Waste plants and ports store refuse-derived fuel in film-wrapped bales. Drivers load them onto trailers with a crane that already carries a rotator, two bales at a time, standing in a row. A torn film lets in water and lets out smell and litter, so the bales must not be pierced, hooked or cut. We need a hydraulic bale grab to hang under that rotator.

The grab works outdoors in rain, dust and frost, and is serviced with hand tools. It must keep hold if a hose bursts or the crane stops. The crane has its own control valve, relief valve and stop button, and offers no electric supply at the hook.

The maker is a steel fabricator with cutting, forming, welding, machining and painting. Castings, forgings, plastics, hydraulics and heat treatment can be bought nearby.

| Item | Target or limit |
|---|---|
| Volume | 25 a year |
| Safe load | 3,000 kg |
| Bales | 1.5 m wide across the grip, up to 1.0 m high |
| Hoisting factor | 1.2 |
| Friction, film on steel | 0.3 |
| Grip reserve (EN 13155, friction clamps) | 2 |
| Opening at the tips | at least 1,700 mm |
| Closed at the tips, for burst bales | at most 500 mm |
| Height below the rotator, any position | at most 2,500 mm |
| Width fully open, inside a trailer | at most 2,400 mm |
| Depth along the row | at most 1,600 mm |
| Own mass | at most 2,000 kg |
| Full travel, each way | at most 4 s |
| Oil from the crane | 250 bar; 60 l/min to close, 30 to open; two lines down the rotator's centre, 15L ends |
| Rotator face | six M20 on a 280 mm circle, 200 mm spigot, 20 mm long |
| Works cost | 16,000 euros |

---

**How hard to squeeze**

Nothing may pierce the film or reach under a bale, so friction carries the load. With two gripping faces, each needs 1.2 × 3,000 × 9.81 / (2 × 0.3) = 59 kN for hoisting. The reserve of 2 in EN 13155 asks 2 × 3,000 × 9.81 / (2 × 0.3) = 98 kN. I size the cylinders for the first at every opening and come back to the second in the check.

**Layouts weighed**

| Choice | Alternative | Why it loses |
|---|---|---|
| One cylinder a jaw | One cylinder between both jaws | Both jaws could swing sideways together, so it needs a timing link |
| Rod pushes to close | Rod pulls to close | The rod side gives 100 kN, which is 37 kN on the bale |
| Two arms a jaw, 860 apart | One central arm | 75 kN spread over the 1,370 rung bends it with 12.8 kN m, or 372 MPa: it yields |
| Paddle of round tubes | Flat plate, 20 thick | 126 kg against 110, and it presses no dents into the bale to add to friction |

**Getting 59 kN at both ends of travel**

The jaws hang on pivots 400 apart, 741 below the rotator face. Each cylinder runs from a pin high on the head to one on the jaw's elbow. A 100 bore at 250 bar pushes with 196 kN. The bale's push is taken at the middle rung, 1,056 below the pivot.

| Jaw | Lever, mm | Moment, kN m | Squeeze from oil, kN |
|---|---|---|---|
| Open, 8.5° out | 412 | 81 | 77 |
| Parallel, 1,500 gap | 391 | 77 | 73 |
| Closed, 21.5° in | 326 | 64 | 61 |

The jaw's own weight adds about 2 kN when parallel. The stroke is 195. The 70 rod is far stronger than buckling needs, but it halves the oil for opening, so 30 l/min opens the jaws as fast as 60 closes them.

**Paddles that spare the film**

Every paddle tube is 76.1 × 12.5 in S355. If one rung alone takes 75 kN along the 860 between the arms, it bends with 75 × 0.86 / 8 = 8.1 kN m, or 235 MPa. The rim is an octagon of mitred tubes, so no square corner meets the film. A bent rim would look smoother, but it needs bending tools for thick tube. The cost aim decides for saw cuts in one stock size. Half tubes round off the legs' outer edges for the neighbouring bales.

**Bringing 196 kN into two arms**

The cylinder acts in the jaw's middle and the arms stand 430 to each side. A 133 × 30 tube crosses between them at the elbow. Each of its two lugs brings 98 kN at 355 from an arm, so the tube bends with 35 kN m, or 165 MPa. Every squeeze repeats this at its welds. Their fatigue life has to be worked out before release, for a number of lifts that the buyer has yet to name. Four 20 mm gussets, two a jaw, spread the lugs' load along the arms.

**The head**

The cylinders push up in the middle and the jaws pull down at the ends. With the jaws closed on a full load that is about 175 kN at 430, or 75 kN m, on a 300 × 200 box beam. It is folded from 15 mm plate in two halves, with a 20 mm keel between them, and bears about 90 MPa. The halves are S235, which takes the inside bend of 24. A 245 × 25 column joins beam and flange, and the rotator's hoses pass down inside it.

**Pivots**

The cylinder, the bale and the weights load each arm's pivot with 135 kN. Two flanged bronze bushes share it over 50 × 60, at 45 MPa. The 60 pin's shank is 5 longer than its fork. The nut therefore clamps the pin and never the fork, even when thick plates come oversize. Shims take up the rest. The cylinder eyes hold bought spherical bearings rated at 315 kN, which forgive the frame's flexing.

**Materials and processes at 25 a year**

Castings would need patterns for each jaw and head. Cut plate and sawn tube need only jigs, which serves the cost aim.

| Pieces | Material | Process, and what it asks |
|---|---|---|
| Flange, arms, lugs | S355, 35 and 40 | Plasma-cut; holes and flange face machined after welding |
| Cheeks, keel, gussets, doublers | S355, 20 and 12 | Laser-cut; pivot holes bored in line after welding |
| Beam halves | S235, 15 | Laser-cut and folded |
| Paddle, elbow and column tubes | S355 | Sawn; mitred, notched or bevelled |
| Pins | 42CrMo4 | Turned, induction-hardened, ground |
| Pivot bushes | Phosphor bronze | Turned, grooved, pressed in |
| Barrels, caps, eyes | S355 | Turned and welded; barrels honed after their port boss is on |
| Rods, pistons, glands | C45 | Turned; rods from ready-chromed bar |
| Dividing block | S355 | Milled |
| Long pipes | S235 | Sawn |
| Bearings, valves, seals, hoses, fasteners | – | Bought |

**Oil, and what happens when a hose bursts**

A double pilot-operated check valve rides on each barrel and joins it by a rigid pipe and fittings. It locks both chambers, so a burst hose leaves the grip in place. The two supply hoses leave the column by its rear hole and end on a dividing block on the keel. Four DN10 hoses run from there behind the cylinders. They cross near the base pins' axis, so the swing bends them and hardly twists them.

A 2.2 mm orifice in each rod-side port holds back a jaw that would fall ahead of its oil. I estimate 45 bar across it at full speed, still to be measured.

**Building and servicing**

1. Weld the head and jaws, bore the pin holes in line, machine the flange and paint.
2. Press in the bushes, lift each jaw into its forks and push the pivot pins in from outside.
3. Fit the finished cylinders with their valves on top, then the block and hoses.
4. Grease, bleed and test under load.

Every pivot and cylinder eye has a grease nipple. A cylinder comes out by two through bolts, two pins and its hoses, and its gland unscrews with a pin spanner.

**Check against the brief**

| Target | Verdict |
|---|---|
| Volume 25 | Met: cut plate, sawn tube, turned parts and jigs |
| 3,000 kg at hoisting factor 1.2 and friction 0.3 | Met on the 1.5 m bale, across all rungs: 73 kN from the oil against 59. Fully closed, 61 leaves next to nothing for friction in seals and pins. The lowest rung alone gives 58 when parallel, so the driver must grip with the whole paddle. The paddles can't swivel to suit two widths, so both bales must be about equally wide. The narrower could slip out, so one jaw's paddle must turn to press both alike, on a frame stiff enough that no rung yields |
| Grip reserve 2 | Missed: 2 × 75 × 0.3 = 45 kN, or 1.5 times the load |
| Bale 1.5 m wide, 1.0 m high | Met: paddles parallel at 1,500; 1,140 from their lower edge to the head |
| Tips open and closed | Met: 1,879 and 446 |
| Height | Met: 2,105 parallel, about 2,230 closed |
| Width open | Met: about 2,140 |
| Depth | Met: 1,446, over the paddles |
| Own mass | Met as drawn: 1,780 kg declared; the steel and bought parts add up to about 1,570. What larger cylinders, heavier jaws, accumulators and the turning paddle add has to be worked out. The first grab is to be weighed |
| Travel time | To be tested: 3.1 s by volume at the given flows, with the 100 bore |
| Oil supply and rotator face | Met: 250 bar, 15L studs, nothing electric; six M20, 200 recess 22 deep |
| Holds on hose burst or crane stop | Missed once a bale settles: both chambers are locked, but no accumulator makes up the squeeze. Each barrel's base side must get one inside its check valve, with a drain for servicing, and the locked rod side needs room for the oil pushed out; a settling test has to size both |
| Film not pierced, hooked or cut | Only round tubes with dressed mitres grip it; the paddles' other welds that touch it must be dressed too. Whether it bears the squeeze on the rungs isn't shown: trials at 98 kN must tell, and a tear would call for wider rungs |
| Rain, dust and frost | Paint, zinc, rod wipers and sealed bearings guard against rain and dust. Frost is open: I must ask the buyer for the lowest temperature, then choose the steels' toughness grade, seals and grease by it |
| Works cost | Not costed: hours and bought parts must be priced against 16,000 euros before release, with the changes above; served by one paddle tube size, straight cuts and two equal cylinders |

The grip reserve is the main weakness. At 98 kN a single rung would reach 306 MPa, so bigger cylinders mean a heavier jaw as well. They must come all the same: the reserve asks a bore of at least 100 × √(96 / 73) = 115, plus what seals and pins lose. Closing then takes over 4 s, so the 1,879 opening has to shrink, and rods and jaw tubes must be sized anew. With the 100 bore, EN 13155 would allow less than 2,290 kg, since seals and pins take their share. Pull tests must still show the real friction, dents included, on wet and frosted film too; less than 0.3 would ask for still larger bores.

Two smaller trade-offs remain. No link times the jaws, so they share oil and settle on the bale, not always in the grab's middle. And 60 l/min through the block's 10 mm inlet runs at 12.7 m/s, which is fast; the pressure lost there needs measuring.

I have yet to put the larger bores, the accumulators and the turning paddle into the model that follows. All three hold up its release, since each keeps a bale from falling. The model also still has the 1,879 opening and the rods and jaw tubes sized for the 100 bore.

design.py (build123d, millimetres) builds the pieces and their assembly, and ends with product, the parts list, where each made piece names the folder of its shop programs. Its other words: bodies: what moves as one, the first standing still; joins: how the copies of a body hold; joints: a tree, each at 0 in the pose drawn; stops: copies that meet at the end of a range; loops: pins that close a linkage; cables: drawn only; order: each copy with the way it comes from, and how far; show: about six seconds of the product at work; stands: false if it is held, hung or bolted down; mounted: what a wall, door or bench holds; part_of: the larger machine; carries: the load of its use; yearly: how many are made in a year; spec: the ratings, loads, sizes and flows of such a product; drives: what moves each axis; tools: tool points with their payload. Part 1 of 2:

FILE: design.py
"""Crane-hung hydraulic grab for two wrapped bales 1.5 m wide; safe load 3 t, 250 bar.

X runs across the jaws and Y along the pins. The head's sizes count from the rotator face,
a jaw's from its pivot, and a cylinder's from its base pin.
"""

import math

from build123d import *


# ---------------------------------------------------------------- axes and ratings
PIVOT = (200, -741)  # jaw pivot on the head
BASE_PIN = (260, -293)  # cylinder's base pin on the head
ROD_PIN = (599, 32)  # cylinder's rod pin on the jaw
JAW_OPEN, JAW_SHUT = -8.5, 21.5
PRESSURE, OIL_FLOW = 250, 60  # bar, l/min
SAFE_LOAD = 3000  # kg
FRICTION, HOIST = 0.3, 1.2  # of paddle on bale, without the hold of the dents that the rungs press in; factor on the load for hoisting
GRIP_NEEDED = HOIST * SAFE_LOAD * 9.81 / (2 * FRICTION)  # N on each paddle, at every opening
CLAMP = 75000  # N on each parallel paddle, 73 kN from the oil and 2 from the jaw's weight: friction alone holds 1.5 times the safe load
LEAD_IN = 1  # chamfer of bores that take a pin or a bearing
EDGE = 0.5  # broken edges of turned pieces and cut plates, for hands and paint
WELD_GAP = 0.75  # a side, where a piece is threaded through a cut plate; the opening is set off by as much, so that they touch

# ---------------------------------------------------------------- head
FLANGE_T, FLANGE_D, FLANGE_BORE = 35, 360, 190
FLANGE_EAR, FLANGE_NECK, FLANGE_BLEND = (212, 77), (197, 85), 43  # ear's corner, end of the hollow blend, angle at its start
SPIGOT_D, SPIGOT_DEEP = 200, 22  # recess for the rotator's spigot
ROTATOR_PCD, ROTATOR_BOLTS, ROTATOR_M = 280, 6, 20  # rotator flange: 6 x M20 on PCD 280
ROTATOR_PITCH, ROTATOR_TAP, ROTATOR_DRILL, CLAMP_HOLE = 2.5, 24, 28, 6.6  # blind, as four lie over the lugs; the small hole holds the blank on the mill
BEAM_W, BEAM_H, BEAM_L, BEAM_TOP = 300, 200, 1010, -293
BEAM_T, BEAM_BEND = 15, 24  # the softer S235 takes this bend
BEAM_MID = BEAM_TOP - BEAM_H / 2
CAP_T, CAP_LAND = 5, 12
KEEL_T, KEEL_PROUD, KEEL_CORNER_R = 20, 16, 2
KEEL_TOP = BEAM_TOP + KEEL_PROUD
HORN_TOP, HORN_NOSE, HORN_WAIST, HORN_FOOT = -120, (140, -127), (222, -217), 344
COLUMN_D, COLUMN_WALL = 245, 25
COLUMN_L, COLUMN_BEVEL = -BEAM_TOP - FLANGE_T, 10  # the foot is bevelled for its weld
SIGHT_D, SIGHT_Z = 50, -58  # cross holes under the flange; the rotator's two hoses leave by the rear one
DRAIN_D = 24  # notches that let rain out of the column
LUG_T, LUG_GAP, LUG_R = 40, 70, 70
LUG_Y = (LUG_GAP + LUG_T) / 2
LUG_FACE = LUG_GAP / 2 + LUG_T
LUG_ROOT = math.sqrt((COLUMN_D / 2) ** 2 - (LUG_GAP / 2) ** 2)  # where a head lug meets the column
LUG_FOOT, LUG_SNIPE, LUG_ARC = (176, -467), 15, (47, -65)  # lower end, corner relief, ends of the round about the pin
ARM_Y = 430  # middle of each arm and of its slot
CHEEK_T, CHEEK_GAP, CHEEK_R = 20, 60, 98
CHEEK_TOP_X, CHEEK_TOP_R, CHEEK_FOOT, CHEEK_HOOK = 204, 22, (168, -950), 137
KEEL_RELIEF_R, KEEL_RELIEF_Z = 26, -488
DOUBLER_T, DOUBLER_R, DOUBLER_FOOT = 12, 84, (163, -936)
FORK = CHEEK_GAP / 2 + CHEEK_T + DOUBLER_T  # from the slot's middle to a doubler's face
STRIP_T = 15
STOP_BAR, STOP_BAR_L, STOP_PLAY = 16, 80, 0.5

# ---------------------------------------------------------------- jaw
ARM_T, ARM_HUB_R, ARM_ELBOW_R = 40, 120, 125
ELBOW = (677, -155)
ARM_UNDER = (480, -196)  # where the limb's lower edge turns into the throat
ARM_TIP_Z, ARM_TIP_R, LEG_TAPER = -1325, 25, 6.9
ARM_ROOT_R = 50  # the leg's inner corner, which lies in a slot of the long upright
ELBOW_D, ELBOW_WALL = 133, 30  # the cylinder bends it with 35 kN m, 165 MPa
TUBE_D, TUBE_WALL = 76.1, 12.5  # one rung alone bears the whole clamp along its span, at 235 MPa
BALE = 1500
PADDLE_X = BALE / 2 - PIVOT[0] + TUBE_D / 2
LEG_X = PADDLE_X + TUBE_D / 2  # the leg's edge behind the uprights
UPRIGHT_TOP, TOP_RUNG, RUNG_PITCH = -239, -786, 270
MID_RUNG = TOP_RUNG - RUNG_PITCH
UPRIGHT_L = UPRIGHT_TOP - TOP_RUNG  # butts on the arm's shoulder
UPRIGHT_SLOT_W, UPRIGHT_SLOT_L = ARM_T + 2, ARM_ROOT_R + 2
RUNG_L, LOOP_OUT, MITRE = 1000, 185, 22.5  # the paddle's rim is an octagon
SLANT_L = LOOP_OUT * math.sqrt(2)
SIDE_L = 2 * (RUNG_PITCH - LOOP_OUT)
MID_RUNG_L = RUNG_L + 2 * LOOP_OUT
COPE_D = 76.2  # hole saw for the saddles on the paddle tubes
COPE_EAR, ELBOW_EAR = 20, 56  # a coped end stops this far from the other tube's axis, with no feather edge
INFILL_Y = 145
INFILL_L = math.dist((PADDLE_X, TOP_RUNG), ELBOW)
BETWEEN_ARMS = 2 * ARM_Y - ARM_T
TIE = (185, -42)
ROD_LUG_R = 105
ELBOW_HOLE = (ELBOW[0], ELBOW[1] - WELD_GAP)
GUSSET_T, GUSSET_RISE = 20, 30
GUSSET_L = BETWEEN_ARMS / 2 - LUG_FACE
GUSSET_NARROW, GUSSET_WIDE, GUSSET_NOSE, GUSSET_R = 57, 247, 15, 520
BACK_D, BACK_WALL, BACK_L, BACK_MITRE = 48.3, 4, 1148, 55
BACK_START, BACK_BLUNT = 14, 1  # from the elbow's round down the leg to the strip's point; chamfer that blunts the points

# ---------------------------------------------------------------- pivots
# Two bushes are pressed straight into each arm and bear 135 kN, 45 MPa; with their flanges the arm floats 3 in its slot.
BUSH_D, BUSH_PRESS, BUSH_L, BUSH_FLANGE_D, BUSH_FLANGE_T, BUSH_EDGE = 75, 0.07, 18, 95, 8.5, 0.8  # s6 in H7
BUSH_BORE = 60.2  # closes by 0.06 when it is pressed in
FLUTES, FLUTE_D, FLUTE_DEEP, FLUTE_L = 6, 5, 1, 21  # grease grooves along the bore, from the gap between the bushes
FLUTE_AT = (BUSH_BORE - FLUTE_D) / 2 + FLUTE_DEEP
PIVOT_D, PIVOT_PLAY = 60, 0.05
PIVOT_HEAD_D, PIVOT_HEAD_T, PIVOT_FLATS, PIVOT_NOSE_D, PIVOT_NOSE = 90, 14, 61, 50, 18
# Every shank stands out of its fork, which thick plates (EN 10029) widen by up to 4.4: the nut clamps the pin, and never the fork.
SHANK_OVER, PIN_FLOAT = 5, 0.5  # shims, picked at assembly, take up all of it but the float
SHIM_BORE, SHIM_D = 60.1, 75  # DIN 988 60 x 75
PIVOT_SHANK, PIVOT_L = 2 * FORK + SHANK_OVER, 195
PIVOT_PILOT_D, PIVOT_PILOT = 51.5, 3  # centres the washer on the shoulder
PIVOT_M, PIVOT_PITCH, PIVOT_RELIEF_D, PIVOT_RELIEF = 48, 3, 43.6, 5
NOSE_EDGE, UNDERCUT = 2, (0.4, 3)  # chamfer of a pin's nose; depth and width of the grinding relief under its head
NIPPLE_WELL_D, NIPPLE_WELL = 25, 11
GREASE_D, GREASE_AT = 5, PIVOT_SHANK / 2
PIVOT_WASHER = (52, 92, 8)  # ISO 7089 M48: bore, outside, thickness
PIVOT_NUT = (75, 36, 48)  # DIN 985 M48: across flats, height of the hexagon, height
PIN_D, PIN_PLAY, PIN_BORE = 60, 0.05, 25
PIN_HEAD_D, PIN_HEAD_T, PIN_FLATS, PIN_NOSE_D, PIN_NOSE = 100, 15, 73, 58, 15
PIN_L, PIN_LEAD = 2 * LUG_FACE + SHANK_OVER, (1.5, 3)
RETAINER_D, RETAINER_T = 80, 10
BOLT_M, BOLT_L, BOLT_AF, BOLT_HEAD = 24, 240, 36, 15  # ISO 4017 M24
BOLT_NUT = (36, 21.5, 28.7)  # ISO 7040 M24
BEARING_D, BEARING_W, BALL_BORE, BALL_D, BALL_W = 105, 40, 70, 92, 49  # ISO 12240-1 GE 70 ES-2RS
BEARING_SEAT = BEARING_D - 0.04  # N7
CLIP_T, CLIP_B, CLIP_GAP, CLIP_GROOVE_D, CLIP_GROOVE_W = 2.5, 4.5, 14, 108.3, 2.7  # snap ring for bores SB 105
SPACER_D, SPACER_BORE, SPACER_PLAY, SPACER_LEAD = 76, 60.15, 2, 2  # the pair's play between the lugs, and the chamfer that leads it in
SPACER_SPIGOT_D, SPACER_SPIGOT = BALL_BORE + 0.05, 24  # pressed into the ball
SPACER_L = (LUG_GAP - BALL_W - SPACER_PLAY) / 2

# ---------------------------------------------------------------- grease nipple, DIN 71412 A M10x1
GREASE_NIPPLE_D = 10  # thread, major diameter
GREASE_NIPPLE_DEEP = 5.5  # length of the thread
GREASE_NIPPLE_AF = 11  # hexagon, across flats
GREASE_NIPPLE_BODY = 3  # height of the hexagon
GREASE_NIPPLE_ANGLE = 0  # the head's lean from the thread's axis
GREASE_NIPPLE_Z = 3  # height at which the head's axis leaves the thread's
GREASE_NIPPLE_OUT = 0  # along the head's axis to its foot
GREASE_NIPPLE_HEAD = 6.5  # diameter of the head's bead, which the coupler grips
NIPPLE_M, NIPPLE_PITCH, NIPPLE_TAP, NIPPLE_DRILL = GREASE_NIPPLE_D, 1, 8, 11  # its tapped hole

# ---------------------------------------------------------------- cylinder
BORE, BARREL_D, ROD_D, ROD_PLAY = 100, 120, 70, 0.05
ROD_BAR = ROD_D - ROD_PLAY  # piston rod bar, sold ground to f7 and hard chromed
SHORTEST, STROKE = 621, 195  # between the pins
EYE_D, EYE_W, EYE_EDGE = 166, 56, 3
BASE_FLAT, ROD_FLAT = 80, 73  # from each eye's centre to the flat that is welded
EYE_PILOT_D, EYE_PILOT_DEEP = 20, 6  # hole in that flat
STUB_D, STUB_L = EYE_PILOT_D - 0.1, EYE_PILOT_DEEP - 1  # spigot of rod and cap, which centres the eye
EYE_SPOT_D, EYE_SPOT = 16, 1
BASE_NIPPLE, ROD_NIPPLE = 90, 45  # degrees from the eye's flat
SEAM, SEAM_BEVEL = 130, 6  # vee between cap and barrel
CAP_FACE, CAP_WELL_D, CAP_FLOOR = 140, 70, 96
CAP_SEAT_D, CAP_SEAT_END = 101, CAP_FACE + 2  # the barrel's counterbore for the cap's spigot
SLIP = 0.1  # of spigots in the bore
BARREL_END = 470
GLAND_M, GLAND_PITCH, GLAND_THREAD, GLAND_RELIEF = 105, 2, 38, 6
BARREL_RELIEF_D, BARREL_LEAD = 106, 6
PISTON_L, PISTON_D, PISTON_BORE = 50, 99.4, 40
BAND_W, BAND_T, BAND_AT = 10, 1.5, 5  # wear bands of guide tape
PISTON_SEAL_D, PISTON_SEAL_W = 84.5, 6.3  # ISO 7425-1 groove
ROD_L = SHORTEST - ROD_FLAT - CAP_FACE - PISTON_L
ROD_TAPER, ROD_LEAD = 15, (2, 6)  # the bevel that the eye's weld fills, 40 MPa at full pull; the lead-in for the seals
ROD_M, ROD_PITCH, ROD_THREAD, ROD_RELIEF_D, ROD_RELIEF = 36, 3, 48, 31.6, 6
ROD_STEP = ROD_RELIEF - PISTON_L  # the relief lies inside the piston, so that the nut clamps it on full thread
ROD_NUT = (55, 27, 36)  # DIN 985 M36
ROD_RING, ROD_RING_GROOVE = (35, 3), (35, 3.6)  # O-ring's bore and cord, in 90 Shore as it is pressed both ways; groove's diameter and width
GLAND_NOSE = CAP_FACE + PISTON_L + STROKE
GLAND_L = BARREL_END - GLAND_NOSE
GLAND_THREAD_AT = GLAND_L - GLAND_THREAD + GLAND_PITCH
GLAND_RIM, GLAND_BORE, GLAND_NOSE_D, GLAND_NOSE_L = 5, 70.5, 88, 21
BACKUP_T, SCARF_ANGLE, SCARF_GAP = 1.5, 30, 0.2  # a scarf-cut ring of PTFE shuts the gap that the oil would press the gland's O-ring into
GLAND_RING, GLAND_RING_ROOM, GLAND_RING_AT = (94, 4), 5.2, 25  # O-ring's bore and cord, and the width left to it
GLAND_RING_GROOVE = (GLAND_RING[0], GLAND_RING_ROOM + BACKUP_T)  # diameter and width; the back-up ring lies on the air side
GUIDE_W, GUIDE_AT = 25, 30  # guide ring of tape, far enough from the piston to keep the run-out rod off the gland's steel
U_CUP_D, U_CUP_H, U_CUP_GROOVE, U_CUP_AT = 85, 10, 11, 60  # ISO 5597 groove
LIP = 0.9  # how far a seal's lip is pressed back by what it runs on
WIPER_D, WIPER_W, WIPER_AT, WIPER_NECK = 78, 5, 80, 75  # ISO 6195 groove
SPANNER_D, SPANNER_PCD, SPANNER_DEEP = 6, 92, 8  # for the pin spanner

# ---------------------------------------------------------------- plumbing
G38, G_PITCH, G_STUD = 16.66, 1.337, 12  # ISO 228 G 3/8
G38_DRILL, G_TAP, G_DRILL = 15.25, 15, 17.5  # tap drill; depths of thread and drill in a port
PORTS = (105, 398)
PORT_D, PORT_SEAT, PORT_TOP, PORT_SPOT_D, OIL_D = 28, 58, 80, 29, 10
# The rod side's oil passes a short orifice at the foot of its port, which takes 45 bar at full speed. That is well over the 17 that a jaw's weight
# gives and the 4 by which the seals' friction differs: no jaw runs ahead of its oil, and the two keep in step within 5% until one meets the bale.
THROTTLE_D, THROTTLE_L = 2.2, 2
PIPE_D, PIPE_WALL, PIPE_X = 15, 2, 130
UNION_M, UNION_PITCH, UNION_AF, UNION_L = 22, 1.5, 27, 17  # DIN 2353 15L
UNION_STUB, UNION_GRIP, PIPE_SOCKET = 11, 9, 7
STUD_HEX, ELBOW_LEG, ELBOW_BODY, ADAPTER_L = 8, 17, 24, 22
VALVE_AT, VALVE_L, VALVE_H, VALVE_W, VALVE_UNDER, VALVE_HEX, VALVE_PORTS = 232, 80, 60, 40, 19, 26, 40
VALVE_END = VALVE_L / 2 + VALVE_HEX + UNION_STUB
SWIVEL_ENDS = (PORTS[0] + ELBOW_LEG + UNION_STUB, VALVE_AT - VALVE_END)  # the 15L ends of elbow and valve, which one swivel union joins
SWIVEL_GAP = SWIVEL_ENDS[1] - SWIVEL_ENDS[0]
LONG_PIPE = (VALVE_AT + VALVE_END + ADAPTER_L - PIPE_SOCKET, PORTS[1] - ELBOW_LEG - UNION_STUB + PIPE_SOCKET)  # trimmed to the welded ports
HOSE_D, HOSE_BORE, FERRULE_D, FERRULE_L, HOSE_AF = 17, 8, 21, 30, 22  # EN 857 2SC DN10, 330 bar, and the bore of its ends
HOSE_BOWS = ((385, 320, -265), (420, 360, -280))  # middles of the two hoses' bends behind the cylinder
BANJO_D, BANJO_H, BANJO_TAIL, BANJO_HEAD = 26, 22, 52, 7
BLOCK_L, BLOCK_W, BLOCK_H, BLOCK_Y = 70, 140, 45, 420  # dividing block, in the open on the keel behind the column
BLOCK_LINE_Y, BLOCK_SCREW_Y, BLOCK_WAY_Z = 25, 57, 20
BLOCK_M, BLOCK_PITCH, BLOCK_SCREW_L, BLOCK_SCREW_HOLE = 10, 1.5, 60, 11  # ISO 4762 M10
BLOCK_TAP, BLOCK_DRILL = 18, 23

ON = (Align.CENTER, Align.CENTER, Align.MIN)
UNDER = (Align.CENTER, Align.CENTER, Align.MAX)


# ================================================================ geometry
def polar(centre, radius, degrees):
    return (centre[0] + radius * math.cos(math.radians(degrees)), centre[1] + radius * math.sin(math.radians(degrees)))


def heading(a, b):
    return math.degrees(math.atan2(b[1] - a[1], b[0] - a[0]))


def tangent(a, ra, b, rb, side):
    """Direction of the radii to a line that touches two circles, on the left (1) or right (-1) from a to b."""
    return heading(a, b) + side * math.degrees(math.acos((ra - rb) / math.dist(a, b)))


def half_section(*points):
    """The outline (radius, z) of a turned piece."""
    with BuildSketch(Plane.XZ) as section:
        Polygon(*points, align=None)
    return section.sketch


def hexagon(across, plane):
    with BuildSketch(plane) as section:
        RegularPolygon(across / 2, 6, major_radius=False)
    return section.sketch


def tube_section(d, wall, start):
    with BuildSketch(Plane.YZ.offset(start)) as section:
        Circle(d / 2)
        Circle(d / 2 - wall, mode=Mode.SUBTRACT)
    return section.sketch


def rim_edges(part, across=Axis.Z):
    """The outer edges of a piece's two end faces."""
    faces = part.faces().sort_by(across)
    return faces[0].outer_wire().edges() + faces[-1].outer_wire().edges()


# ================================================================ head
def make_flange():
    with BuildPart() as flange:
        with BuildSketch():
            with BuildLine():
                rim = CenterArc((0, 0), FLANGE_D / 2, 90, FLANGE_BLEND - 90)
                TangentArc(rim @ 1, FLANGE_NECK, tangent=rim % 1)
                Polyline(FLANGE_NECK, FLANGE_EAR, (FLANGE_EAR[0], 0))
                mirror(about=Plane.XZ)
                mirror(about=Plane.YZ)
            make_face()
        extrude(amount=-FLANGE_T)
        chamfer(rim_edges(flange), EDGE)
        CounterBoreHole(FLANGE_BORE / 2, SPIGOT_D / 2, SPIGOT_DEEP)
        chamfer([face.inner_wires()[0].edge() for face in flange.faces().filter_by(Plane.XY).sort_by(Axis.Z)[1:]], LEAD_IN)
        with PolarLocations(ROTATOR_PCD / 2, ROTATOR_BOLTS, start_angle=90):
            CounterSinkHole(ROTATOR_M / 2, ROTATOR_M / 2 + EDGE, ROTATOR_TAP, 90)
            Hole((ROTATOR_M - ROTATOR_PITCH) / 2, ROTATOR_DRILL)
            Hole(CLAMP_HOLE / 2)
    return flange.part


def make_column():
    """Hangs from z = 0, the flange's underside."""
    with BuildPart() as column:
        with BuildSketch():
            Circle(COLUMN_D / 2)
            Circle(COLUMN_D / 2 - COLUMN_WALL, mode=Mode.SUBTRACT)
        extrude(amount=-COLUMN_L)
        chamfer(column.edges().group_by(Axis.Z)[0].sort_by(SortBy.RADIUS)[-1], COLUMN_BEVEL)
        with BuildSketch(Plane.XZ):
            with Locations((0, SIGHT_Z + FLANGE_T)):
                Circle(SIGHT_D / 2)
        extrude(amount=COLUMN_D, both=True, mode=Mode.SUBTRACT)
        with BuildSketch(Plane.YZ):
            with Locations((0, -COLUMN_L)):
                Circle(DRAIN_D / 2)
        extrude(amount=COLUMN_D, both=True, mode=Mode.SUBTRACT)
    return column.part


def make_keel():
    """The web through the beam; its two horns brace the column, and its rear end carries the dividing block."""
    top, bottom, seat = KEEL_TOP, BEAM_TOP - BEAM_H - KEEL_PROUD, COLUMN_D / 2
    with BuildPart() as keel:
        with BuildSketch():
            with BuildLine():
                Polyline((0, BEAM_TOP), (seat, BEAM_TOP), (seat, HORN_TOP), (HORN_NOSE[0] - 2, HORN_TOP), HORN_NOSE)
                ThreePointArc(HORN_NOSE, HORN_WAIST, (HORN_FOOT, top))
                FilletPolyline((HORN_FOOT, top), (BEAM_L / 2, top), (BEAM_L / 2, bottom), (0, bottom), radius=KEEL_CORNER_R)
                mirror(about=Plane.YZ)
            make_face()
        extrude(amount=KEEL_T / 2, both=True)
        chamfer(rim_edges(keel), EDGE)
        with Locations(Plane((BLOCK_Y, top, 0), x_dir=(1, 0, 0), z_dir=(0, 1, 0))):
            with GridLocations(2 * BLOCK_SCREW_Y, 0, 2, 1):
                Hole(BLOCK_M / 2, BLOCK_TAP)
                Hole((BLOCK_M - BLOCK_PITCH) / 2, BLOCK_DRILL)
    return keel.part


def make_beam_half():
    """A channel that lies on its back, along x."""
    depth = (BEAM_W - KEEL_T) / 2
    with BuildPart() as half:
        with BuildSketch(Plane.YZ):
            with Locations((0, depth)):
                RectangleRounded(BEAM_H, 2 * depth, BEAM_BEND + BEAM_T)
                RectangleRounded(BEAM_H - 2 * BEAM_T, 2 * (depth - BEAM_T), BEAM_BEND, mode=Mode.SUBTRACT)
            Rectangle(BEAM_H, depth, align=(Align.CENTER, Align.MIN), mode=Mode.INTERSECT)
        extrude(amount=BEAM_L / 2, both=True)
        chamfer(rim_edges(half, Axis.X), EDGE)
    return half.part


def make_beam_cap():
    with BuildPart() as cap:
        with BuildSketch():
            RectangleRounded(BEAM_W - 2 * CAP_LAND, BEAM_H - 2 * CAP_LAND, BEAM_BEND + BEAM_T - CAP_LAND)
        extrude(amount=CAP_T / 2, both=True)
        chamfer(rim_edges(cap), EDGE)
    return cap.part


def make_head_lug():
    """The wedge between its square-cut root and the round column is the groove of its weld; its foot is notched clear of the beam's bend."""
    top, side = -FLANGE_T, BEAM_W / 2
    with BuildPart() as lug:
        with BuildSketch() as outline:
            with BuildLine():
                nose = CenterArc(BASE_PIN, LUG_R, LUG_ARC[0], LUG_ARC[1] - LUG_ARC[0])
                TangentArc(nose @ 0, (FLANGE_EAR[0], top), tangent=-(nose % 0))
                TangentArc(nose @ 1, LUG_FOOT, tangent=nose % 1)
                Polyline((FLANGE_EAR[0], top), (LUG_ROOT + LUG_SNIPE, top), (LUG_ROOT, top - LUG_SNIPE), (LUG_ROOT, BEAM_TOP + LUG_SNIPE),
                         (LUG_ROOT + LUG_SNIPE, BEAM_TOP), (side, BEAM_TOP), (side, LUG_FOOT[1]), LUG_FOOT)
            make_face()
            fillet(outline.vertices().sort_by_distance((side, BEAM_TOP, 0))[0], LUG_SNIPE / 2)
        extrude(amount=LUG_T / 2, both=True)
        chamfer(rim_edges(lug), EDGE)
        with Locations(BASE_PIN):
            Hole(PIN_D / 2)
        chamfer(lug.edges(Select.LAST).filter_by(GeomType.CIRCLE), LEAD_IN)
    return lug.part


def make_cheek():
    corner = (CHEEK_TOP_X, BEAM_TOP)
    upper, lower = tangent(PIVOT, CHEEK_R, corner, 0, -1), tangent(PIVOT, CHEEK_R, CHEEK_FOOT, 0, 1)
    with BuildPart() as cheek:
        with BuildSketch():
            with BuildLine():
                FilletPolyline((0, BEAM_TOP), corner, polar(PIVOT, CHEEK_R, upper), radius=CHEEK_TOP_R)
                CenterArc(PIVOT, CHEEK_R, upper, lower - upper)
                Polyline(polar(PIVOT, CHEEK_R, lower), CHEEK_FOOT, (0, CHEEK_FOOT[1]))
                mirror(about=Plane.YZ)
            make_face()
            with Locations((0, BEAM_MID + WELD_GAP)):  # seat of the beam, hooked over its upper corners
                RectangleRounded(BEAM_W + 2 * WELD_GAP, BEAM_H + 2 * WELD_GAP, BEAM_BEND + BEAM_T + WELD_GAP, mode=Mode.SUBTRACT)
                Rectangle(2 * CHEEK_HOOK, BEAM_H, align=(Align.CENTER, Align.MIN), mode=Mode.SUBTRACT)
            with Locations((0, KEEL_RELIEF_Z)):
                Circle(KEEL_RELIEF_R, mode=Mode.SUBTRACT)
        extrude(amount=CHEEK_T / 2, both=True)
        chamfer(rim_edges(cheek), EDGE)
        with Locations(PIVOT, (-PIVOT[0], PIVOT[1])):
            Hole(PIVOT_D / 2)
        chamfer(cheek.edges(Select.LAST).filter_by(GeomType.CIRCLE).group_by(Axis.Z)[-1], LEAD_IN)
    return cheek.part


def make_doubler():
    lower, top = tangent(PIVOT, DOUBLER_R, DOUBLER_FOOT, 0, 1), PIVOT[1] + DOUBLER_R
    with BuildPart() as doubler:
        with BuildSketch():
            with BuildLine():
                Line((0, top), (PIVOT[0], top))
                CenterArc(PIVOT, DOUBLER_R, 90, lower - 90)
                Polyline(polar(PIVOT, DOUBLER_R, lower), DOUBLER_FOOT, (0, DOUBLER_FOOT[1]))
                mirror(about=Plane.YZ)
            make_face()
        extrude(amount=DOUBLER_T / 2, both=True)
        chamfer(rim_edges(doubler), EDGE)
        with Locations(PIVOT, (-PIVOT[0], PIVOT[1])):
            Hole(PIVOT_D / 2)
        chamfer(doubler.edges(Select.LAST).filter_by(GeomType.CIRCLE).group_by(Axis.Z)[-1], LEAD_IN)
    return doubler.part


def make_closing_strip():
    with BuildPart() as strip:
        with BuildSketch():
            Rectangle(2 * CHEEK_FOOT[0], CHEEK_GAP + 2 * CHEEK_T)
        extrude(amount=STRIP_T / 2, both=True)
        chamfer(rim_edges(strip), EDGE)
    return strip.part


def make_stop_bar():
    with BuildPart() as bar:
        with BuildSketch(Plane.YZ):
            Rectangle(STOP_BAR, STOP_BAR)
        extrude(amount=STOP_BAR_L / 2, both=True)
    return bar.part


# ================================================================ jaw
def make_arm():
    hub = (0, 0)
    top, under = tangent(hub, ARM_HUB_R, ELBOW, ARM_ELBOW_R, 1), tangent(hub, ARM_HUB_R, ARM_UNDER, 0, -1)
    back = polar(ELBOW, ARM_ELBOW_R, -LEG_TAPER)
    heel = (back[0] - (back[1] - ARM_TIP_Z) * math.tan(math.radians(LEG_TAPER)), ARM_TIP_Z)
    throat = (PADDLE_X - TUBE_D / 2, UPRIGHT_TOP)
    with BuildPart() as arm:
        with BuildSketch():
            with BuildLine():
                CenterArc(hub, ARM_HUB_R, top, 360 + under - top)
                edge = Line(polar(hub, ARM_HUB_R, under), ARM_UNDER)
                TangentArc(ARM_UNDER, throat, tangent=edge % 1)
                FilletPolyline(throat, (LEG_X, UPRIGHT_TOP), (LEG_X, ARM_TIP_Z), radius=ARM_ROOT_R)
                FilletPolyline((LEG_X, ARM_TIP_Z), heel, back, radius=ARM_TIP_R)
                CenterArc(ELBOW, ARM_ELBOW_R, -LEG_TAPER, top + LEG_TAPER)
                Line(polar(ELBOW, ARM_ELBOW_R, top), polar(hub, ARM_HUB_R, top))
            make_face()
        extrude(amount=ARM_T / 2, both=True)
        chamfer(rim_edges(arm), EDGE)
        Hole(BUSH_D / 2)  # seat of the bushes
        chamfer(arm.edges(Select.LAST).filter_by(GeomType.CIRCLE), LEAD_IN)
    return arm.part


def make_rod_lug():
    outer, inner = tangent(ROD_PIN, LUG_R, ELBOW, ROD_LUG_R, 1), tangent(ROD_PIN, LUG_R, ELBOW, ROD_LUG_R, -1)
    with BuildPart() as lug:
        with BuildSketch():
            with BuildLine():
                CenterArc(ROD_PIN, LUG_R, outer, 360 + inner - outer)
                Line(polar(ROD_PIN, LUG_R, inner), polar(ELBOW, ROD_LUG_R, inner))
                CenterArc(ELBOW, ROD_LUG_R, inner, outer - inner)
                Line(polar(ELBOW, ROD_LUG_R, outer), polar(ROD_PIN, LUG_R, outer))
            make_face()
        extrude(amount=LUG_T / 2, both=True)
        chamfer(rim_edges(lug), EDGE)
        with Locations(ROD_PIN):
            Hole(PIN_D / 2)
        chamfer(lug.edges(Select.LAST).filter_by(GeomType.CIRCLE), LEAD_IN)
        with Locations(ELBOW_HOLE):
            Hole(ELBOW_D / 2 + WELD_GAP)
    return lug.part


def make_jaw_gusset():
    """x from the elbow tube along the arm, y from the lug to the arm."""
    with BuildPart() as gusset:
        with BuildSketch():
            with BuildLine():
                Polyline((GUSSET_NARROW, 0), (0, 0), (0, GUSSET_L), (GUSSET_WIDE, GUSSET_L), (GUSSET_WIDE, GUSSET_L - GUSSET_NOSE))
                RadiusArc((GUSSET_NARROW, 0), (GUSSET_WIDE, GUSSET_L - GUSSET_NOSE), GUSSET_R)
            make_face()
        extrude(amount=GUSSET_T / 2, both=True)
        chamfer(rim_edges(gusset), EDGE)
    return gusset.part


def square_tube(d, wall, length):
    with BuildPart() as tube:
        extrude(tube_section(d, wall, -length / 2), amount=length)
    return tube.part


def mitred_tube(d, wall, length, mitre):
    """Along x, and longest on its +y side."""
    lean = math.tan(math.radians(mitre))
    with BuildPart() as tube:
        extrude(tube_section(d, wall, -length), amount=2 * length)
        for end in (1, -1):
            split(bisect_by=Plane((end * length / 2, 0, 0), z_dir=(end, -lean, 0)), keep=Keep.BOTTOM)
    return tube.part


def coped_tube(length, far_d, far_ear):
    """Along x, from the axis of the paddle tube that it sits on to that of the far one; far_d = 0 ends it square."""
    with BuildPart() as tube:
        extrude(tube_section(TUBE_D, TUBE_WALL, COPE_EAR), amount=length - COPE_EAR - far_ear)
        Hole(COPE_D / 2)
        if far_d:
            with Locations((length, 0)):
                Hole(far_d / 2)
    return tube.part


def make_elbow_tube():
    return square_tube(ELBOW_D, ELBOW_WALL, BETWEEN_ARMS)


def make_tie_tube():
    return square_tube(TUBE_D, TUBE_WALL, BETWEEN_ARMS)


def make_outer_rung():
    return mitred_tube(TUBE_D, TUBE_WALL, RUNG_L, MITRE)


def make_loop_slant():
    return mitred_tube(TUBE_D, TUBE_WALL, SLANT_L, MITRE)


def make_loop_side():
    return mitred_tube(TUBE_D, TUBE_WALL, SIDE_L, MITRE)


def make_middle_rung():
    return coped_tube(MID_RUNG_L, COPE_D, COPE_EAR)


def make_long_upright():
    """Its upper end is slotted on the -y side, over the arm's round corner."""
    with BuildPart() as upright:
        add(coped_tube(UPRIGHT_L, 0, 0))
        with BuildSketch(Plane.XZ):
            with Locations((UPRIGHT_L, 0)):
                SlotOverall(2 * UPRIGHT_SLOT_L, UPRIGHT_SLOT_W)
        extrude(amount=TUBE_D, mode=Mode.SUBTRACT)
    return upright.part


def make_short_upright():
    return coped_tube(RUNG_PITCH, COPE_D, COPE_EAR)


def make_infill_bar():
    return coped_tube(INFILL_L, ELBOW_D, ELBOW_EAR)


def make_back_strip():
    """Half a tube with pointed ends, welded over the leg's outer edge."""
    with BuildPart() as strip:
        add(mitred_tube(BACK_D, BACK_WALL, BACK_L - BACK_D * math.tan(math.radians(BACK_MITRE)), BACK_MITRE))
        chamfer(rim_edges(strip, Axis.X), BACK_BLUNT)
        split(bisect_by=Plane.XZ, keep=Keep.BOTTOM)
    return strip.part


# ================================================================ pins and bushes
def make_pivot_bush():
    """The flange lies on z = 0."""
    seat, bore, rim = (BUSH_D + BUSH_PRESS) / 2, BUSH_BORE / 2, BUSH_FLANGE_D / 2
    with BuildPart() as bush:
        revolve(half_section((bore, -BUSH_L), (seat, -BUSH_L), (seat, 0), (rim, 0), (rim, BUSH_FLANGE_T), (bore, BUSH_FLANGE_T)), Axis.Z)
        ends = bush.edges().filter_by(GeomType.CIRCLE).group_by(Axis.Z)
        chamfer(ends[0] + ends[-1], BUSH_EDGE)
        with Locations((0, 0, -BUSH_L)):
            with PolarLocations(FLUTE_AT, FLUTES):
                Cylinder(FLUTE_D / 2, FLUTE_L, align=ON, mode=Mode.SUBTRACT)
    return bush.part


def make_pivot_pin():
    """The head bears on z = 0, and the washer on the shank's shoulder. Grease runs from the sunk nipple to the gap between the bushes."""
    shank, pilot, thread, relief, nose = (PIVOT_D - PIVOT_PLAY) / 2, PIVOT_PILOT_D / 2, PIVOT_M / 2, PIVOT_RELIEF_D / 2, PIVOT_NOSE_D / 2
    top, lead, neck = PIVOT_HEAD_T + PIVOT_NOSE, thread - relief, -PIVOT_SHANK - PIVOT_PILOT
    with BuildPart() as pin:
        revolve(half_section((0, -PIVOT_L), (relief, -PIVOT_L), (thread, lead - PIVOT_L), (thread, neck - PIVOT_RELIEF), (relief, neck - PIVOT_RELIEF), (relief, neck), (pilot, neck),
                             (pilot, -PIVOT_SHANK), (shank - LEAD_IN, -PIVOT_SHANK), (shank, LEAD_IN - PIVOT_SHANK), (shank, 0), (PIVOT_HEAD_D / 2, 0), (PIVOT_HEAD_D / 2, PIVOT_HEAD_T),
                             (nose, PIVOT_HEAD_T), (nose, top - NOSE_EDGE), (nose - NOSE_EDGE, top), (0, top)), Axis.Z)
        revolve(groove(2 * (shank - UNDERCUT[0]), PIVOT_HEAD_D, -UNDERCUT[1], UNDERCUT[1]), Axis.Z, mode=Mode.SUBTRACT)
        Box(PIVOT_HEAD_D + 2, PIVOT_FLATS, 3 * PIVOT_L, mode=Mode.INTERSECT)
        chamfer(pin.faces().filter_by(Plane.XY).sort_by(Axis.Z)[-2].outer_wire().edges(), EDGE)
        with Locations((0, 0, top)):
            CounterSinkHole(NIPPLE_WELL_D / 2, NIPPLE_WELL_D / 2 + EDGE, NIPPLE_WELL, 90)
            Hole(NIPPLE_M / 2, NIPPLE_WELL + NIPPLE_TAP)
            Hole((NIPPLE_M - NIPPLE_PITCH) / 2, top + GREASE_AT + GREASE_D)
        with Locations(Plane.XZ):
            with Locations((0, -GREASE_AT)):
                Cylinder(GREASE_D / 2, PIVOT_D, align=UNDER, mode=Mode.SUBTRACT)
    return pin.part


def make_cylinder_pin():
    """The head bears on z = 0; the through bolt runs in its bore."""
    shank, bore, top = (PIN_D - PIN_PLAY) / 2, PIN_BORE / 2, PIN_HEAD_T + PIN_NOSE
    with BuildPart() as pin:
        revolve(half_section((bore, -PIN_L), (shank - PIN_LEAD[0], -PIN_L), (shank, PIN_LEAD[1] - PIN_L), (shank, 0), (PIN_HEAD_D / 2, 0), (PIN_HEAD_D / 2, PIN_HEAD_T),
                             (PIN_NOSE_D / 2, PIN_HEAD_T), (PIN_NOSE_D / 2, top - NOSE_EDGE), (PIN_NOSE_D / 2 - NOSE_EDGE, top), (bore, top)), Axis.Z)
        revolve(groove(2 * (shank - UNDERCUT[0]), PIN_HEAD_D, -UNDERCUT[1], UNDERCUT[1]), Axis.Z, mode=Mode.SUBTRACT)
        Box(PIN_HEAD_D + 2, PIN_FLATS, 3 * PIN_L, mode=Mode.INTERSECT)
        chamfer(pin.faces().filter_by(Plane.XY).sort_by(Axis.Z)[-2].outer_wire().edges(), EDGE)
    return pin.part


def make_retainer():
    with BuildPart() as retainer:
        with BuildSketch():
            Circle(RETAINER_D / 2)
        extrude(amount=RETAINER_T / 2, both=True)
        Hole(PIN_BORE / 2)
    return retainer.part


def make_spacer():
    """Its collar bears on the ball at z = 0, and its spigot holds it there while the eye goes between the lugs."""
    bore, spigot, rim = SPACER_BORE / 2, SPACER_SPIGOT_D / 2, SPACER_D / 2
    with BuildPart() as spacer:
        revolve(half_section((bore, -SPACER_SPIGOT), (spigot, -SPACER_SPIGOT), (spigot, 0), (rim, 0), (rim, SPACER_L), (bore, SPACER_L)), Axis.Z)
        chamfer(spacer.edges().filter_by(GeomType.CIRCLE).group_by(Axis.Z)[0], LEAD_IN)
        chamfer(spacer.edges().filter_by(GeomType.CIRCLE).group_by(Axis.Z)[-1], SPACER_LEAD)
    return spacer.part


# ================================================================ cylinder
def eye(flat, nipple):
    """About z, with its weld flat toward +x and its nipple so many degrees on."""
    with BuildPart() as ring:
        Cylinder(EYE_D / 2, EYE_W)
        chamfer(ring.edges().filter_by(GeomType.CIRCLE), EYE_EDGE)
        Hole(BEARING_SEAT / 2)
        chamfer(ring.edges(Select.LAST).filter_by(GeomType.CIRCLE), LEAD_IN)
        with Locations(*[(0, 0, side * (BEARING_W + CLIP_GROOVE_W) / 2) for side in (1, -1)]):
            Cylinder(CLIP_GROOVE_D / 2, CLIP_GROOVE_W, mode=Mode.SUBTRACT)
        split(bisect_by=Plane.YZ.offset(flat), keep=Keep.BOTTOM)
        with Locations(Plane.YZ.offset(flat)):
            Hole(EYE_PILOT_D / 2, EYE_PILOT_DEEP)
        with Locations(nipple_seat(nipple)):
            Cylinder(EYE_SPOT_D / 2, 2 * EYE_SPOT, align=ON, mode=Mode.SUBTRACT)
            Hole(NIPPLE_M / 2, NIPPLE_TAP)
            Hole(GREASE_D / 2, EYE_D / 2)
    return ring.part


def nipple_seat(degrees):
    return Rot(0, 0, degrees) * Plane.YZ.offset(EYE_D / 2 - EYE_SPOT).location


def make_base_eye():
    return eye(BASE_FLAT, BASE_NIPPLE)


def make_rod_eye():
    return eye(ROD_FLAT, ROD_NIPPLE)


def port_seat(at):
    return Plane((PORT_SEAT, 0, at), x_dir=(0, 1, 0), z_dir=(1, 0, 0)).location


def make_base_cap():
    rim, spigot, well, stub, tip = BARREL_D / 2, (CAP_SEAT_D - SLIP) / 2, CAP_WELL_D / 2, STUB_D / 2, BASE_FLAT - STUB_L
    with BuildPart() as cap:
        revolve(half_section((0, tip), (stub - LEAD_IN, tip), (stub, tip + LEAD_IN), (stub, BASE_FLAT),
                             (rim - LEAD_IN, BASE_FLAT), (rim, BASE_FLAT + LEAD_IN), (rim, SEAM - SEAM_BEVEL), (rim - SEAM_BEVEL, SEAM), (spigot, SEAM),
                             (spigot, CAP_FACE - LEAD_IN), (spigot - LEAD_IN, CAP_FACE), (well, CAP_FACE), (well, CAP_FLOOR), (0, CAP_FLOOR)), Axis.Z)
        with Locations(port_seat(PORTS[0])):
            Cylinder(PORT_SPOT_D / 2, BARREL_D, align=ON, mode=Mode.SUBTRACT)
            Hole(OIL_D / 2, PORT_SEAT - well + 3)
    return cap.part


def make_barrel():
    rim, bore, thread, relief, seat = BARREL_D / 2, BORE / 2, GLAND_M / 2, BARREL_RELIEF_D / 2, CAP_SEAT_D / 2
    run_out = BARREL_END - GLAND_THREAD
    with BuildPart() as barrel:
        revolve(half_section((bore, CAP_SEAT_END + LEAD_IN), (seat, CAP_SEAT_END), (seat, SEAM + EDGE), (seat + EDGE, SEAM),
                             (rim - SEAM_BEVEL, SEAM), (rim, SEAM + SEAM_BEVEL), (rim, BARREL_END), (thread, BARREL_END), (thread, run_out), (relief, run_out),
                             (relief, run_out - GLAND_RELIEF), (thread - 1, run_out - GLAND_RELIEF), (bore, run_out - GLAND_RELIEF - BARREL_LEAD)), Axis.Z)
        with Locations(port_seat(PORTS[1])):
            Cylinder(PORT_SPOT_D / 2, BARREL_D, align=ON, mode=Mode.SUBTRACT)
            Hole(OIL_D / 2, PORT_SEAT - bore - THROTTLE_L)
            Hole(THROTTLE_D / 2, PORT_SEAT)
    return barrel.part


def make_port_boss():
    with BuildPart() as boss:
        Cylinder(PORT_D / 2, PORT_TOP - PORT_SEAT, align=ON)
        chamfer(boss.edges().filter_by(GeomType.CIRCLE), EDGE)
        with Locations((0, 0, PORT_TOP - PORT_SEAT)):
            Hole(G38 / 2, G_TAP)
            Hole(G38_DRILL / 2, G_DRILL)
            Hole(OIL_D / 2, PORT_TOP)
    return boss.part


def make_rod():
    """The piston bears on z = 0."""
    rod, spigot, thread, relief = ROD_BAR / 2, (PISTON_BORE - ROD_PLAY) / 2, ROD_M / 2, ROD_RELIEF_D / 2
    step, tip, stub, top = ROD_STEP, ROD_STEP - ROD_THREAD, STUB_D / 2, ROD_L + STUB_L
    with BuildPart() as part:
        revolve(half_section((0, tip), (relief, tip), (thread, tip + thread - relief), (thread, step - ROD_RELIEF), (relief, step - ROD_RELIEF), (relief, step), (spigot - LEAD_IN, step),
                             (spigot, step + LEAD_IN), (spigot, 0), (rod - ROD_LEAD[0], 0), (rod, ROD_LEAD[1]), (rod, ROD_L - ROD_TAPER), (rod - ROD_TAPER, ROD_L),
                             (stub, ROD_L), (stub, top - LEAD_IN), (stub - LEAD_IN, top), (0, top)), Axis.Z)
        with BuildSketch(Plane.XY.offset(-PISTON_L / 2)):
            Circle(PISTON_BORE)
            Circle(ROD_RING_GROOVE[0] / 2, mode=Mode.SUBTRACT)
        extrude(amount=ROD_RING_GROOVE[1] / 2, both=True, mode=Mode.SUBTRACT)
    return part.part


BAND_STARTS = (BAND_AT, PISTON_L - BAND_AT - BAND_W)
PISTON_SEAL_AT = (PISTON_L - PISTON_SEAL_W) / 2


def groove(inner, outer, start, width):
    """Half section of a ring or groove between two diameters."""
    return half_section((inner / 2, start), (outer / 2, start), (outer / 2, start + width), (inner / 2, start + width))


def make_piston():
    with BuildPart() as piston:
        Cylinder(PISTON_D / 2, PISTON_L, align=ON)
        Hole(PISTON_BORE / 2, 2 * PISTON_L)
        chamfer(piston.edges().filter_by(GeomType.CIRCLE), LEAD_IN)
        for start in BAND_STARTS:
            revolve(groove(BORE - 2 * BAND_T, BORE, start, BAND_W), Axis.Z, mode=Mode.SUBTRACT)
        revolve(groove(PISTON_SEAL_D, BORE, PISTON_SEAL_AT, PISTON_SEAL_W), Axis.Z, mode=Mode.SUBTRACT)
    return piston.part


def make_gland():
    """Its nose, on z = 0, stops the piston; oil from the port passes round it."""
    bore, nose, spigot, thread, rim = GLAND_BORE / 2, GLAND_NOSE_D / 2, (BORE - SLIP) / 2, GLAND_M / 2, BARREL_D / 2
    start, end, top = GLAND_THREAD_AT, GLAND_L - GLAND_RELIEF, GLAND_L + GLAND_RIM
    with BuildPart() as gland:
        revolve(half_section((bore, 0), (nose - LEAD_IN, 0), (nose, LEAD_IN), (nose, GLAND_NOSE_L), (spigot - LEAD_IN, GLAND_NOSE_L), (spigot, GLAND_NOSE_L + LEAD_IN), (spigot, start),
                             (thread, start + thread - spigot), (thread, end), (spigot + 1, end), (spigot + 1, GLAND_L), (rim, GLAND_L), (rim, top - LEAD_IN), (rim - LEAD_IN, top),
                             (WIPER_NECK / 2, top), (WIPER_NECK / 2, WIPER_AT), (bore, WIPER_AT)), Axis.Z)
        revolve(groove(GLAND_RING_GROOVE[0], BORE, GLAND_RING_AT, GLAND_RING_GROOVE[1]), Axis.Z, mode=Mode.SUBTRACT)
        for d, at, width in ((ROD_D + 2 * BAND_T, GUIDE_AT, GUIDE_W), (U_CUP_D, U_CUP_AT, U_CUP_GROOVE), (WIPER_D, WIPER_AT, WIPER_W)):
            revolve(groove(ROD_D, d, at, width), Axis.Z, mode=Mode.SUBTRACT)
        with Locations((0, 0, top)):
            with PolarLocations(SPANNER_PCD / 2, 2):
                Hole(SPANNER_D / 2, SPANNER_DEEP)
    return gland.part


def make_long_pipe():
    return square_tube(PIPE_D, PIPE_WALL, LONG_PIPE[1] - LONG_PIPE[0])


BLOCK_INLETS = [(0, side * BLOCK_LINE_Y) for side in (-1, 1)]
BLOCK_OUTLETS = [Pos(x * BLOCK_L / 2, y * BLOCK_LINE_Y, BLOCK_WAY_Z) * Rot(0, 90 * x, 0) for x in (1, -1) for y in (-1, 1)]


def make_dividing_block():
    """Two tees in one block: the front way closes the jaws, the rear way opens them."""
    with BuildPart() as block:
        Box(BLOCK_L, BLOCK_W, BLOCK_H, align=ON)
        with Locations((0, 0, BLOCK_H)):
            with Locations(*BLOCK_INLETS):
                Hole(G38 / 2, G_TAP)
                Hole(OIL_D / 2, BLOCK_H - BLOCK_WAY_Z)
            with GridLocations(0, 2 * BLOCK_SCREW_Y, 1, 2):
                Hole(BLOCK_SCREW_HOLE / 2, BLOCK_H)
        with Locations(*BLOCK_OUTLETS):
            Hole(G38 / 2, G_TAP)
            Hole(OIL_D / 2, BLOCK_L / 2 + 1)
    return block.part


# ================================================================ bought parts
def lock_nut(thread, across, hexagon_h, height):
    with BuildPart() as nut:
        extrude(hexagon(across, Plane.XY), amount=hexagon_h)
        corner, bevel = across / math.sqrt(3), across / 20
        revolve(half_section((thread / 2, 0), (across / 2, 0), (corner, bevel), (corner, hexagon_h - bevel), (across / 2, hexagon_h), (thread / 2, hexagon_h)), Axis.Z, mode=Mode.INTERSECT)
        collar = 0.47 * across
        revolve(half_section((thread / 2, hexagon_h), (collar, hexagon_h), (collar, height - bevel), (collar - bevel, height), (thread / 2, height)), Axis.Z)
    return nut.part


def make_pivot_nut():
    return lock_nut(PIVOT_M, *PIVOT_NUT)


def make_piston_nut():
    return lock_nut(ROD_M, *ROD_NUT)


def make_pin_nut():
    return lock_nut(BOLT_M, *BOLT_NUT)


def make_pivot_washer():
    with BuildPart() as washer:
        revolve(groove(PIVOT_WASHER[0], PIVOT_WASHER[1], 0, PIVOT_WASHER[2]), Axis.Z)
    return washer.part


def make_shim_pack():
    with BuildPart() as pack:
        revolve(groove(SHIM_BORE, SHIM_D, 0, SHANK_OVER - PIN_FLOAT), Axis.Z)
    return pack.part


def make_pin_bolt():
    with BuildPart() as bolt:
        extrude(hexagon(BOLT_AF, Plane.XY), amount=BOLT_HEAD)
        Cone(BOLT_AF / 2 + BOLT_HEAD * math.sqrt(3), BOLT_AF / 2, BOLT_HEAD, align=ON, mode=Mode.INTERSECT)
        Cylinder(BOLT_M / 2, BOLT_L, align=UNDER)
        chamfer(bolt.edges().group_by(Axis.Z)[0], 1.5)
    return bolt.part


def make_block_screw():
    with BuildPart() as screw:
        Cylinder(0.8 * BLOCK_M, BLOCK_M, align=ON)
        Cylinder(BLOCK_M / 2, BLOCK_SCREW_L, align=UNDER)
        extrude(hexagon(0.8 * BLOCK_M, Plane.XY.offset(BLOCK_M)), amount=-BLOCK_M / 2, mode=Mode.SUBTRACT)
    return screw.part


def make_grease_nipple_nipple():
    lean = math.radians(GREASE_NIPPLE_ANGLE)
    along = (math.sin(lean), 0, math.cos(lean))
    with BuildPart() as nipple:
        Cylinder(GREASE_NIPPLE_D / 2, GREASE_NIPPLE_DEEP, align=(Align.CENTER, Align.CENTER, Align.MAX))
        chamfer(nipple.edges().group_by(Axis.Z)[0], 0.6)
        with BuildSketch():
            RegularPolygon(GREASE_NIPPLE_AF / 2, 6, major_radius=False, rotation=30)  # a flat faces +x
        extrude(amount=GREASE_NIPPLE_BODY)
        with BuildSketch(Plane(origin=(0, 0, GREASE_NIPPLE_Z), x_dir=(along[2], 0, -along[0]), z_dir=(0, -1, 0))):  # half the head
            f = GREASE_NIPPLE_OUT
            Polygon((0, 0), (3, 0), (3, f), (2.45, f + 1.4), (2.45, f + 2.8), (GREASE_NIPPLE_HEAD / 2, f + 3.8), (GREASE_NIPPLE_HEAD / 2, f + 4.9), (1.6, f + 7.5), (0, f + 7.5), align=None)
        revolve(axis=Axis((0, 0, GREASE_NIPPLE_Z), along))
        with Locations(Plane(origin=(0, 0, GREASE_NIPPLE_Z), x_dir=(along[2], 0, -along[0]), z_dir=along).offset(GREASE_NIPPLE_OUT + 7.5)):
            Cylinder(1, 1, mode=Mode.SUBTRACT)
            with Locations((0, 0, -0.9)):
                Sphere(0.9)  # the ball that closes it
        with Locations((0, 0, -GREASE_NIPPLE_DEEP)):
            Cylinder(1.25, GREASE_NIPPLE_DEEP + GREASE_NIPPLE_Z, align=(Align.CENTER, Align.CENTER, Align.MIN), mode=Mode.SUBTRACT)
    return nipple.part

def make_bearing_ball():
    with BuildPart() as ball:
        Sphere(BALL_D / 2)
        Box(BEARING_D, BEARING_D, BALL_W, mode=Mode.INTERSECT)
        Hole(BALL_BORE / 2)
    return ball.part


def make_bearing_race():
    with BuildPart() as race:
        Cylinder(BEARING_D / 2, BEARING_W)
        chamfer(race.edges().filter_by(GeomType.CIRCLE), 1)
        Sphere(BALL_D / 2 + 0.05, mode=Mode.SUBTRACT)
        revolve(groove(BEARING_D - 2, BEARING_D + 2, -2, 4), Axis.Z, mode=Mode.SUBTRACT)  # grease groove
    return race.part


def make_circlip():
    with BuildPart() as clip:
        with BuildSketch():
            Circle(CLIP_GROOVE_D / 2)
            Circle(CLIP_GROOVE_D / 2 - CLIP_B, mode=Mode.SUBTRACT)
            Rectangle(CLIP_GAP, CLIP_GROOVE_D, align=(Align.CENTER, Align.MAX), mode=Mode.SUBTRACT)
        extrude(amount=CLIP_T)
    return clip.part


def o_ring(bore, cord):
    with BuildPart() as ring:
        Torus((bore + cord) / 2, cord / 2)
    return ring.part


def make_gland_o_ring():
    return o_ring(*GLAND_RING)


def make_piston_o_ring():
    return o_ring(*ROD_RING)


def make_gland_backup_ring():
    with BuildPart() as ring:
        revolve(groove(GLAND_RING_GROOVE[0], BORE, 0, BACKUP_T), Axis.Z)
        with Locations(Pos(BORE / 2, 0, BACKUP_T / 2) * Rot(SCARF_ANGLE, 0, 0)):
            Box(BORE / 2, BORE / 2, SCARF_GAP, mode=Mode.SUBTRACT)
    return ring.part


def split_band(inner, outer, width):
    with BuildPart() as band:
        revolve(groove(inner, outer, 0.1, width - 0.2), Axis.Z, revolution_arc=357)
    return band.part


def make_wear_band():
    return split_band(BORE - 2 * BAND_T, BORE - ROD_PLAY, BAND_W)


def make_guide_ring():
    return split_band(ROD_D, ROD_D + 2 * BAND_T, GUIDE_W)


def make_piston_seal():
    root, lip, width = PISTON_SEAL_D / 2, BORE / 2 + LIP, PISTON_SEAL_W
    with BuildPart() as seal:
        revolve(half_section((root, width / 2), (root + 1.5, 0.2), (lip - 2.5, 0.2), (lip, 2), (lip, width - 2), (lip - 2.5, width - 0.2), (root + 1.5, width - 0.2)), Axis.Z)
    return seal.part


def make_rod_seal():
    """U-cup: the heel lies on z = 0 and the lips open toward the oil."""
    r, w, h = ROD_D / 2, (U_CUP_D - ROD_D) / 2, U_CUP_H
    with BuildPart() as seal:
        revolve(half_section((r + w / 2, 0.55 * h), (r + 0.3 * w, h), (r + 0.12 * w, h), (r - LIP, 0.82 * h), (r + 0.05 * w, 0.4 * h), (r + 0.05 * w, 0),
                             (r + 0.95 * w, 0), (r + 0.95 * w, 0.4 * h), (r + w, 0.82 * h), (r + 0.88 * w, h), (r + 0.7 * w, h)), Axis.Z)
    return seal.part


def make_wiper():
    r, seat, neck = ROD_D / 2, WIPER_D / 2, WIPER_NECK / 2
    with BuildPart() as wiper:
        revolve(half_section((r + 0.5, 0), (seat, 0), (seat, WIPER_W), (neck - 0.2, WIPER_W), (r + 0.8, 2 * WIPER_W), (r - LIP / 3, 2 * WIPER_W), (r + 0.5, WIPER_W)), Axis.Z)
    return wiper.part


def make_stud_coupling():
    """G 3/8 stud below z = 0, 15L end above."""
    with BuildPart() as stud:
        Cylinder(G38 / 2, G_STUD, align=UNDER)
        extrude(hexagon(UNION_AF - 3, Plane.XY), amount=STUD_HEX)
        Cylinder(UNION_M / 2, STUD_HEX + UNION_STUB, align=ON)
        Hole(OIL_D / 2, PORT_TOP)
    return stud.part


ELBOW_DROP = PIPE_X - PORT_TOP - STUD_HEX - UNION_STUB  # from the elbow's corner to the stud's end


def make_swivel_elbow():
    """Its corner is the origin: the swivel nut points down, the 15L end along +x."""
    mouth = -ELBOW_DROP - UNION_GRIP
    with BuildPart() as elbow:
        Sphere(ELBOW_BODY / 2 + 1)
        Cylinder(ELBOW_BODY / 2, ELBOW_DROP, align=UNDER)
        extrude(hexagon(UNION_AF, Plane.XY.offset(mouth)), amount=UNION_L)
        with Locations(Plane.YZ):
            Cylinder(ELBOW_BODY / 2, ELBOW_LEG, align=ON)
            Cylinder(UNION_M / 2, ELBOW_LEG + UNION_STUB, align=ON)
            Cylinder(OIL_D / 2, ELBOW_LEG + UNION_STUB, align=ON, mode=Mode.SUBTRACT)
        with Locations(Plane.YZ.offset(ELBOW_LEG + UNION_STUB)):
            Hole(PIPE_D / 2, PIPE_SOCKET)
        with Locations((0, 0, mouth)):
            Hole(UNION_M / 2, UNION_GRIP)
            Cylinder(OIL_D / 2, OIL_D / 4 - mouth, align=ON, mode=Mode.SUBTRACT)
    return elbow.part


def make_union_nut():
    """With its cutting ring; the thread opens on z = 0."""
    with BuildPart() as nut:
        extrude(hexagon(UNION_AF, Plane.XY), amount=UNION_L - 3)
        Cylinder(UNION_AF / 2 - 2, UNION_L, align=ON)
        Hole(UNION_M / 2, UNION_GRIP)
        Hole(PIPE_D / 2, UNION_L)
    return nut.part


def make_swivel_union():
    """A short body with a captive nut at each end, which seals in the 15L end that it draws on."""
    with BuildPart() as union:
        extrude(hexagon(UNION_AF, Plane.XY.offset(SWIVEL_GAP / 2 + UNION_GRIP)), amount=-UNION_L)
        with Locations((0, 0, SWIVEL_GAP / 2)):
            Cylinder(UNION_M / 2, UNION_GRIP, align=ON, mode=Mode.SUBTRACT)
        mirror(about=Plane.XY)
        Cylinder(UNION_M / 2 - 2, SWIVEL_GAP)
        Hole(OIL_D / 2)
    return union.part


def make_distance_adapter():
    """z = 0 meets the valve's end."""
    with BuildPart() as adapter:
        extrude(hexagon(UNION_AF, Plane.XY.offset(-UNION_GRIP)), amount=UNION_L)
        Cylinder(UNION_M / 2, ADAPTER_L, align=ON)
        Cylinder(UNION_M / 2, UNION_GRIP, align=UNDER, mode=Mode.SUBTRACT)
        Hole(OIL_D / 2, ADAPTER_L)
        with Locations((0, 0, ADAPTER_L)):
            Hole(PIPE_D / 2, PIPE_SOCKET)
    return adapter.part


VALVE_TOP = VALVE_H - VALVE_UNDER


def make_holding_valve():
    """Double pilot check valve along z; each port on its +x face leads to the nearer end."""
    with BuildPart() as valve:
        with Locations((VALVE_H / 2 - VALVE_UNDER, 0, 0)):
            Box(VALVE_H, VALVE_W, VALVE_L)
        chamfer(valve.edges(), 1)
        extrude(hexagon(UNION_AF, Plane.XY), amount=VALVE_L / 2 + VALVE_HEX, both=True)
        Cylinder(UNION_M / 2, 2 * VALVE_END)
        for end in (1, -1):
            with Locations((0, 0, end * VALVE_END)):
                Hole(PIPE_D / 2, PIPE_SOCKET)
                Hole(OIL_D / 2, VALVE_END - (VALVE_PORTS - OIL_D) / 2 + 1)
            with Locations(Plane((VALVE_TOP, 0, end * VALVE_PORTS / 2), z_dir=(1, 0, 0))):
                Hole(G38 / 2, G_TAP)
                Hole(OIL_D / 2 - 0.5, VALVE_TOP)
    return valve.part


def make_banjo():
    """Crimped banjo end of a hose, which leaves along +x, with its hollow bolt."""
    with BuildPart() as banjo:
        Cylinder(BANJO_D / 2, BANJO_H, align=ON)
        chamfer(banjo.edges().filter_by(GeomType.CIRCLE), 1.5)
        extrude(hexagon(HOSE_AF, Plane.XY.offset(BANJO_H)), amount=BANJO_HEAD)
        Cylinder(G38 / 2, G_STUD, align=UNDER)
        with Locations(Plane((BANJO_TAIL, 0, BANJO_H / 2), z_dir=(1, 0, 0))):
            Cylinder(FERRULE_D / 2, FERRULE_L, align=UNDER)
            Cylinder(HOSE_D / 2 - 2, BANJO_TAIL, align=UNDER)
            Hole(HOSE_BORE / 2, BANJO_TAIL)
        Hole(OIL_D / 2, BANJO_H / 2 + OIL_D / 2)
    return banjo.part


HOSE_END_H = STUD_HEX + 2 + FERRULE_L


def make_hose_end():
    """Crimped G 3/8 male end of a hose, which leaves along +z."""
    with BuildPart() as end:
        Cylinder(G38 / 2, G_STUD, align=UNDER)
        extrude(hexagon(HOSE_AF, Plane.XY), amount=STUD_HEX)
        Cylinder(HOSE_D / 2 - 1, HOSE_END_H, align=ON)
        with Locations((0, 0, HOSE_END_H)):
            Cylinder(FERRULE_D / 2, FERRULE_L, align=UNDER)
        Hole(HOSE_BORE / 2, HOSE_END_H)
    return end.part
